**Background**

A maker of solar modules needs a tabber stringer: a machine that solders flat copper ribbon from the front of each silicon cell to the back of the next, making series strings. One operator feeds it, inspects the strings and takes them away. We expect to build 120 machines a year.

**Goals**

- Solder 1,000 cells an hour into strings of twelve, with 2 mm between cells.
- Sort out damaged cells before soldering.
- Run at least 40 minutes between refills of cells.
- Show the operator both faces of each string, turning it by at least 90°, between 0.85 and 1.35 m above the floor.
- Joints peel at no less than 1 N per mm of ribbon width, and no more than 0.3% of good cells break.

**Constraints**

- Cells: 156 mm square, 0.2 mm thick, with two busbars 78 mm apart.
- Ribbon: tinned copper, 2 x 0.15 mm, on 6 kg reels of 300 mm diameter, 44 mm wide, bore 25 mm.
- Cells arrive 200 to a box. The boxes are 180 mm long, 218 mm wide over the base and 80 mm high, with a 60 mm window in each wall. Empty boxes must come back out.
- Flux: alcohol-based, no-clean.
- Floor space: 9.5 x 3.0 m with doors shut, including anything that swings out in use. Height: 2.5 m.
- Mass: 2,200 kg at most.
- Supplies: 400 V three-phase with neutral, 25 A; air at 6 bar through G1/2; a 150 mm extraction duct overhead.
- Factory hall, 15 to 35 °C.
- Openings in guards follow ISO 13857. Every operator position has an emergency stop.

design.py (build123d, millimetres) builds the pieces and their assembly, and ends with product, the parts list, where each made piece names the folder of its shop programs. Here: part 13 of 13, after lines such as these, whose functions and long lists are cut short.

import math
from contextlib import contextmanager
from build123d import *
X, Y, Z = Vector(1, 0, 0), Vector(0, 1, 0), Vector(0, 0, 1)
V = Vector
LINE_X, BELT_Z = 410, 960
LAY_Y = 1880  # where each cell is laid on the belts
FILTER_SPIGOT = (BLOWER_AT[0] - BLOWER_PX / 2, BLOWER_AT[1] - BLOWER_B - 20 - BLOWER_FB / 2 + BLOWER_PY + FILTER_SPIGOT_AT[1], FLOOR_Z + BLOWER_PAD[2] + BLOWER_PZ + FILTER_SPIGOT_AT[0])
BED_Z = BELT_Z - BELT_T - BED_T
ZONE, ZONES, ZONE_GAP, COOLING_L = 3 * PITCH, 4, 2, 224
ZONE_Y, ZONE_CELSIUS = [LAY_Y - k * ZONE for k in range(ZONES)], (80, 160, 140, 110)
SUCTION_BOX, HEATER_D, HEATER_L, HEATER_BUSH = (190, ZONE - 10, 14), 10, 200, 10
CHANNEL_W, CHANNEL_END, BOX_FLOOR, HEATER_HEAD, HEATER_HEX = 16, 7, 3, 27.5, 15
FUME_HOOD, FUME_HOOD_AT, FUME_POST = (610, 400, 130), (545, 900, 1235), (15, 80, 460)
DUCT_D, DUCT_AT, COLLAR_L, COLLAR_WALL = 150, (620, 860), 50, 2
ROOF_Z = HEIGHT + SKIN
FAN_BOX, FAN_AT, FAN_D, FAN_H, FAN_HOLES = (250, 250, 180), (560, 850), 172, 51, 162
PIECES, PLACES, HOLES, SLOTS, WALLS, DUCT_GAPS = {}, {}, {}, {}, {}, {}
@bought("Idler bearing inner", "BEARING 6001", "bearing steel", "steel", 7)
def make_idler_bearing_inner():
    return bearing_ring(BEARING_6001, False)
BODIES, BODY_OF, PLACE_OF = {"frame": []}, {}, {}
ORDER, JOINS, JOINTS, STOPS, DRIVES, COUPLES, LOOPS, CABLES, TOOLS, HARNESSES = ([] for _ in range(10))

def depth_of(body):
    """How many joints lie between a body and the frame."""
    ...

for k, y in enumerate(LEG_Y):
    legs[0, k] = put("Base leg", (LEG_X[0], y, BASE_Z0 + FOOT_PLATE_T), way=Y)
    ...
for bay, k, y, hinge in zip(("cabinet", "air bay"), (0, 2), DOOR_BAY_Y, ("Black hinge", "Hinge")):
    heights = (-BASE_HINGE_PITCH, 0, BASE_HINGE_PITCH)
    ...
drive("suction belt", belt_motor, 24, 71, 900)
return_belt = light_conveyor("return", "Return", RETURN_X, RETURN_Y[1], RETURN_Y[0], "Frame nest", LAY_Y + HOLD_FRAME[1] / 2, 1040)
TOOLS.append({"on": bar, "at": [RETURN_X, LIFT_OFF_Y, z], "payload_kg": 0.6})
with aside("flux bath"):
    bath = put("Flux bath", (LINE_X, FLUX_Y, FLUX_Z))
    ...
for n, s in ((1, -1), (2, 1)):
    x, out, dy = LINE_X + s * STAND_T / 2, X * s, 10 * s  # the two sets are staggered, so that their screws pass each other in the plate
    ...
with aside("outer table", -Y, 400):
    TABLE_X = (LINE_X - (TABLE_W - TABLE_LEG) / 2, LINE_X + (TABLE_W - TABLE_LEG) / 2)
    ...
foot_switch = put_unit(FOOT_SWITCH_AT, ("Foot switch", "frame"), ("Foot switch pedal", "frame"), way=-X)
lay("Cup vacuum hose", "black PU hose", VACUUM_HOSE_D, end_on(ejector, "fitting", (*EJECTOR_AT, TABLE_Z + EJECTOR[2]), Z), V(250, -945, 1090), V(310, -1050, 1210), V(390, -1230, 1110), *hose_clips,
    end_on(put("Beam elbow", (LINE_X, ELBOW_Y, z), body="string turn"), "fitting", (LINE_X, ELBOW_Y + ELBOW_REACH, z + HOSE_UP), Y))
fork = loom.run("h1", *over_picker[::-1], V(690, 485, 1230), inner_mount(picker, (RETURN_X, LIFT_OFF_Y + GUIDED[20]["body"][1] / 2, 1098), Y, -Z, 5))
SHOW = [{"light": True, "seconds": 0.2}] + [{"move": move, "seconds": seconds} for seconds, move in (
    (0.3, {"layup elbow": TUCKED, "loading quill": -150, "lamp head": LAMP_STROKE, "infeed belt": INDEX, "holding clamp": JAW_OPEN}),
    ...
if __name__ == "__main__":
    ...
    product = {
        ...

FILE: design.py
        "pieces": {name: PIECES[name] for name in PLACES},
        "bodies": BODIES,
        "joins": JOINS,
        "joints": sorted(JOINTS, key=lambda j: depth_of(j["name"])),
        "stops": STOPS,
        "loops": LOOPS,
        "couples": COUPLES,
        "drives": DRIVES,
        "tools": TOOLS,
        "beside": foot_switch,
        # Supplies: 400 V three-phase, neutral and earth, 25 A, on a 5 x 6 cable through the main switch to a C25 and four C13 breakers; 24 V 20 A from the rail supply, through a strip of 4 A fuses;
        #   air at 6 bar through the G1/2 inlet and the service unit; suction from the side channel blower, through a filter and a manifold to the four heated plates.
        # Breaker 1, behind both contactors: seven servo drives, 230 V 2.8 A (suction belt, outfeed, string turn with its 24 V brake, leading arm, trailing arm, two reels),
        #   each with one hybrid cable for motor and encoder. Breaker 2: two robot controllers, 230 V 5.2 A, with the robots' own cables.
        # Breaker 3, behind both contactors, through six heater relays: two banks of three lamps, 6.5 A each, and four zones of two cartridges, 3.5 A each behind a 200 C cut-out, on silicone cable.
        # Breaker 4: the blower's starter, 400 V 1.2 A; exhaust and cabinet fans, 230 V 0.3 A; rail supply, 230 V 2.4 A.
        # 24 V: controller and modules, interface board, touch panel, camera, backlight, beacon, the lamp head's fan, two motor rollers at 2 A, valve terminal and the table's valve blocks.
        # The interface board takes the reed switches of nine cylinders, four proximity switches, the pressure and vacuum switches and the foot switch, and drives the four holding magnets;
        #   the holding clamp's switches go straight to the controller.
        # The temperature module takes a thermocouple from each zone and the lamp head's pyrometer. The four stop buttons and six door switches go to the safety relay,
        #   which drops both contactors, the drives' and robots' torque and the valves' supply, and vents the air through the dump valve; pilot check valves hold the lamp head and the string lifts.
        "cables": CABLES,
        "harnesses": HARNESSES,
        "order": ORDER,
        "show": SHOW,
        "spec": {
            "grams": 1800000,
            "size": [8600, 2350, 2250], "volts": 400, "watts": 11000, "bar": 6, "range_c": [15, 35],
            "hot": {f"Cartridge heater-{n + 1}": ZONE_CELSIUS[n // 2] for n in range(2 * ZONES)},
            "mates": [["Air inlet-1", "G1/2"]],
            "flows": [  # suction from under the first cell to the filter; fumes from the hood to the roof's spigot
                {"of": "air", "bar": 0.12, "in": [LINE_X, LAY_Y, BED_Z - 5], "out": V(FILTER_SPIGOT) - Z * 10, "bore": SUCTION_BOX[2] - BOX_FLOOR},
                {"of": "air", "bar": 0.001, "in": [*DUCT_AT, FUME_HOOD_AT[2] + 10], "out": [*FAN_AT, ROOF_Z + FAN_BOX[2] + COLLAR_L - 10]}],
            "wetted": [bath, *bath_ends, *rods, drain], "meets": ["no-clean flux in isopropanol"],
        },
    }
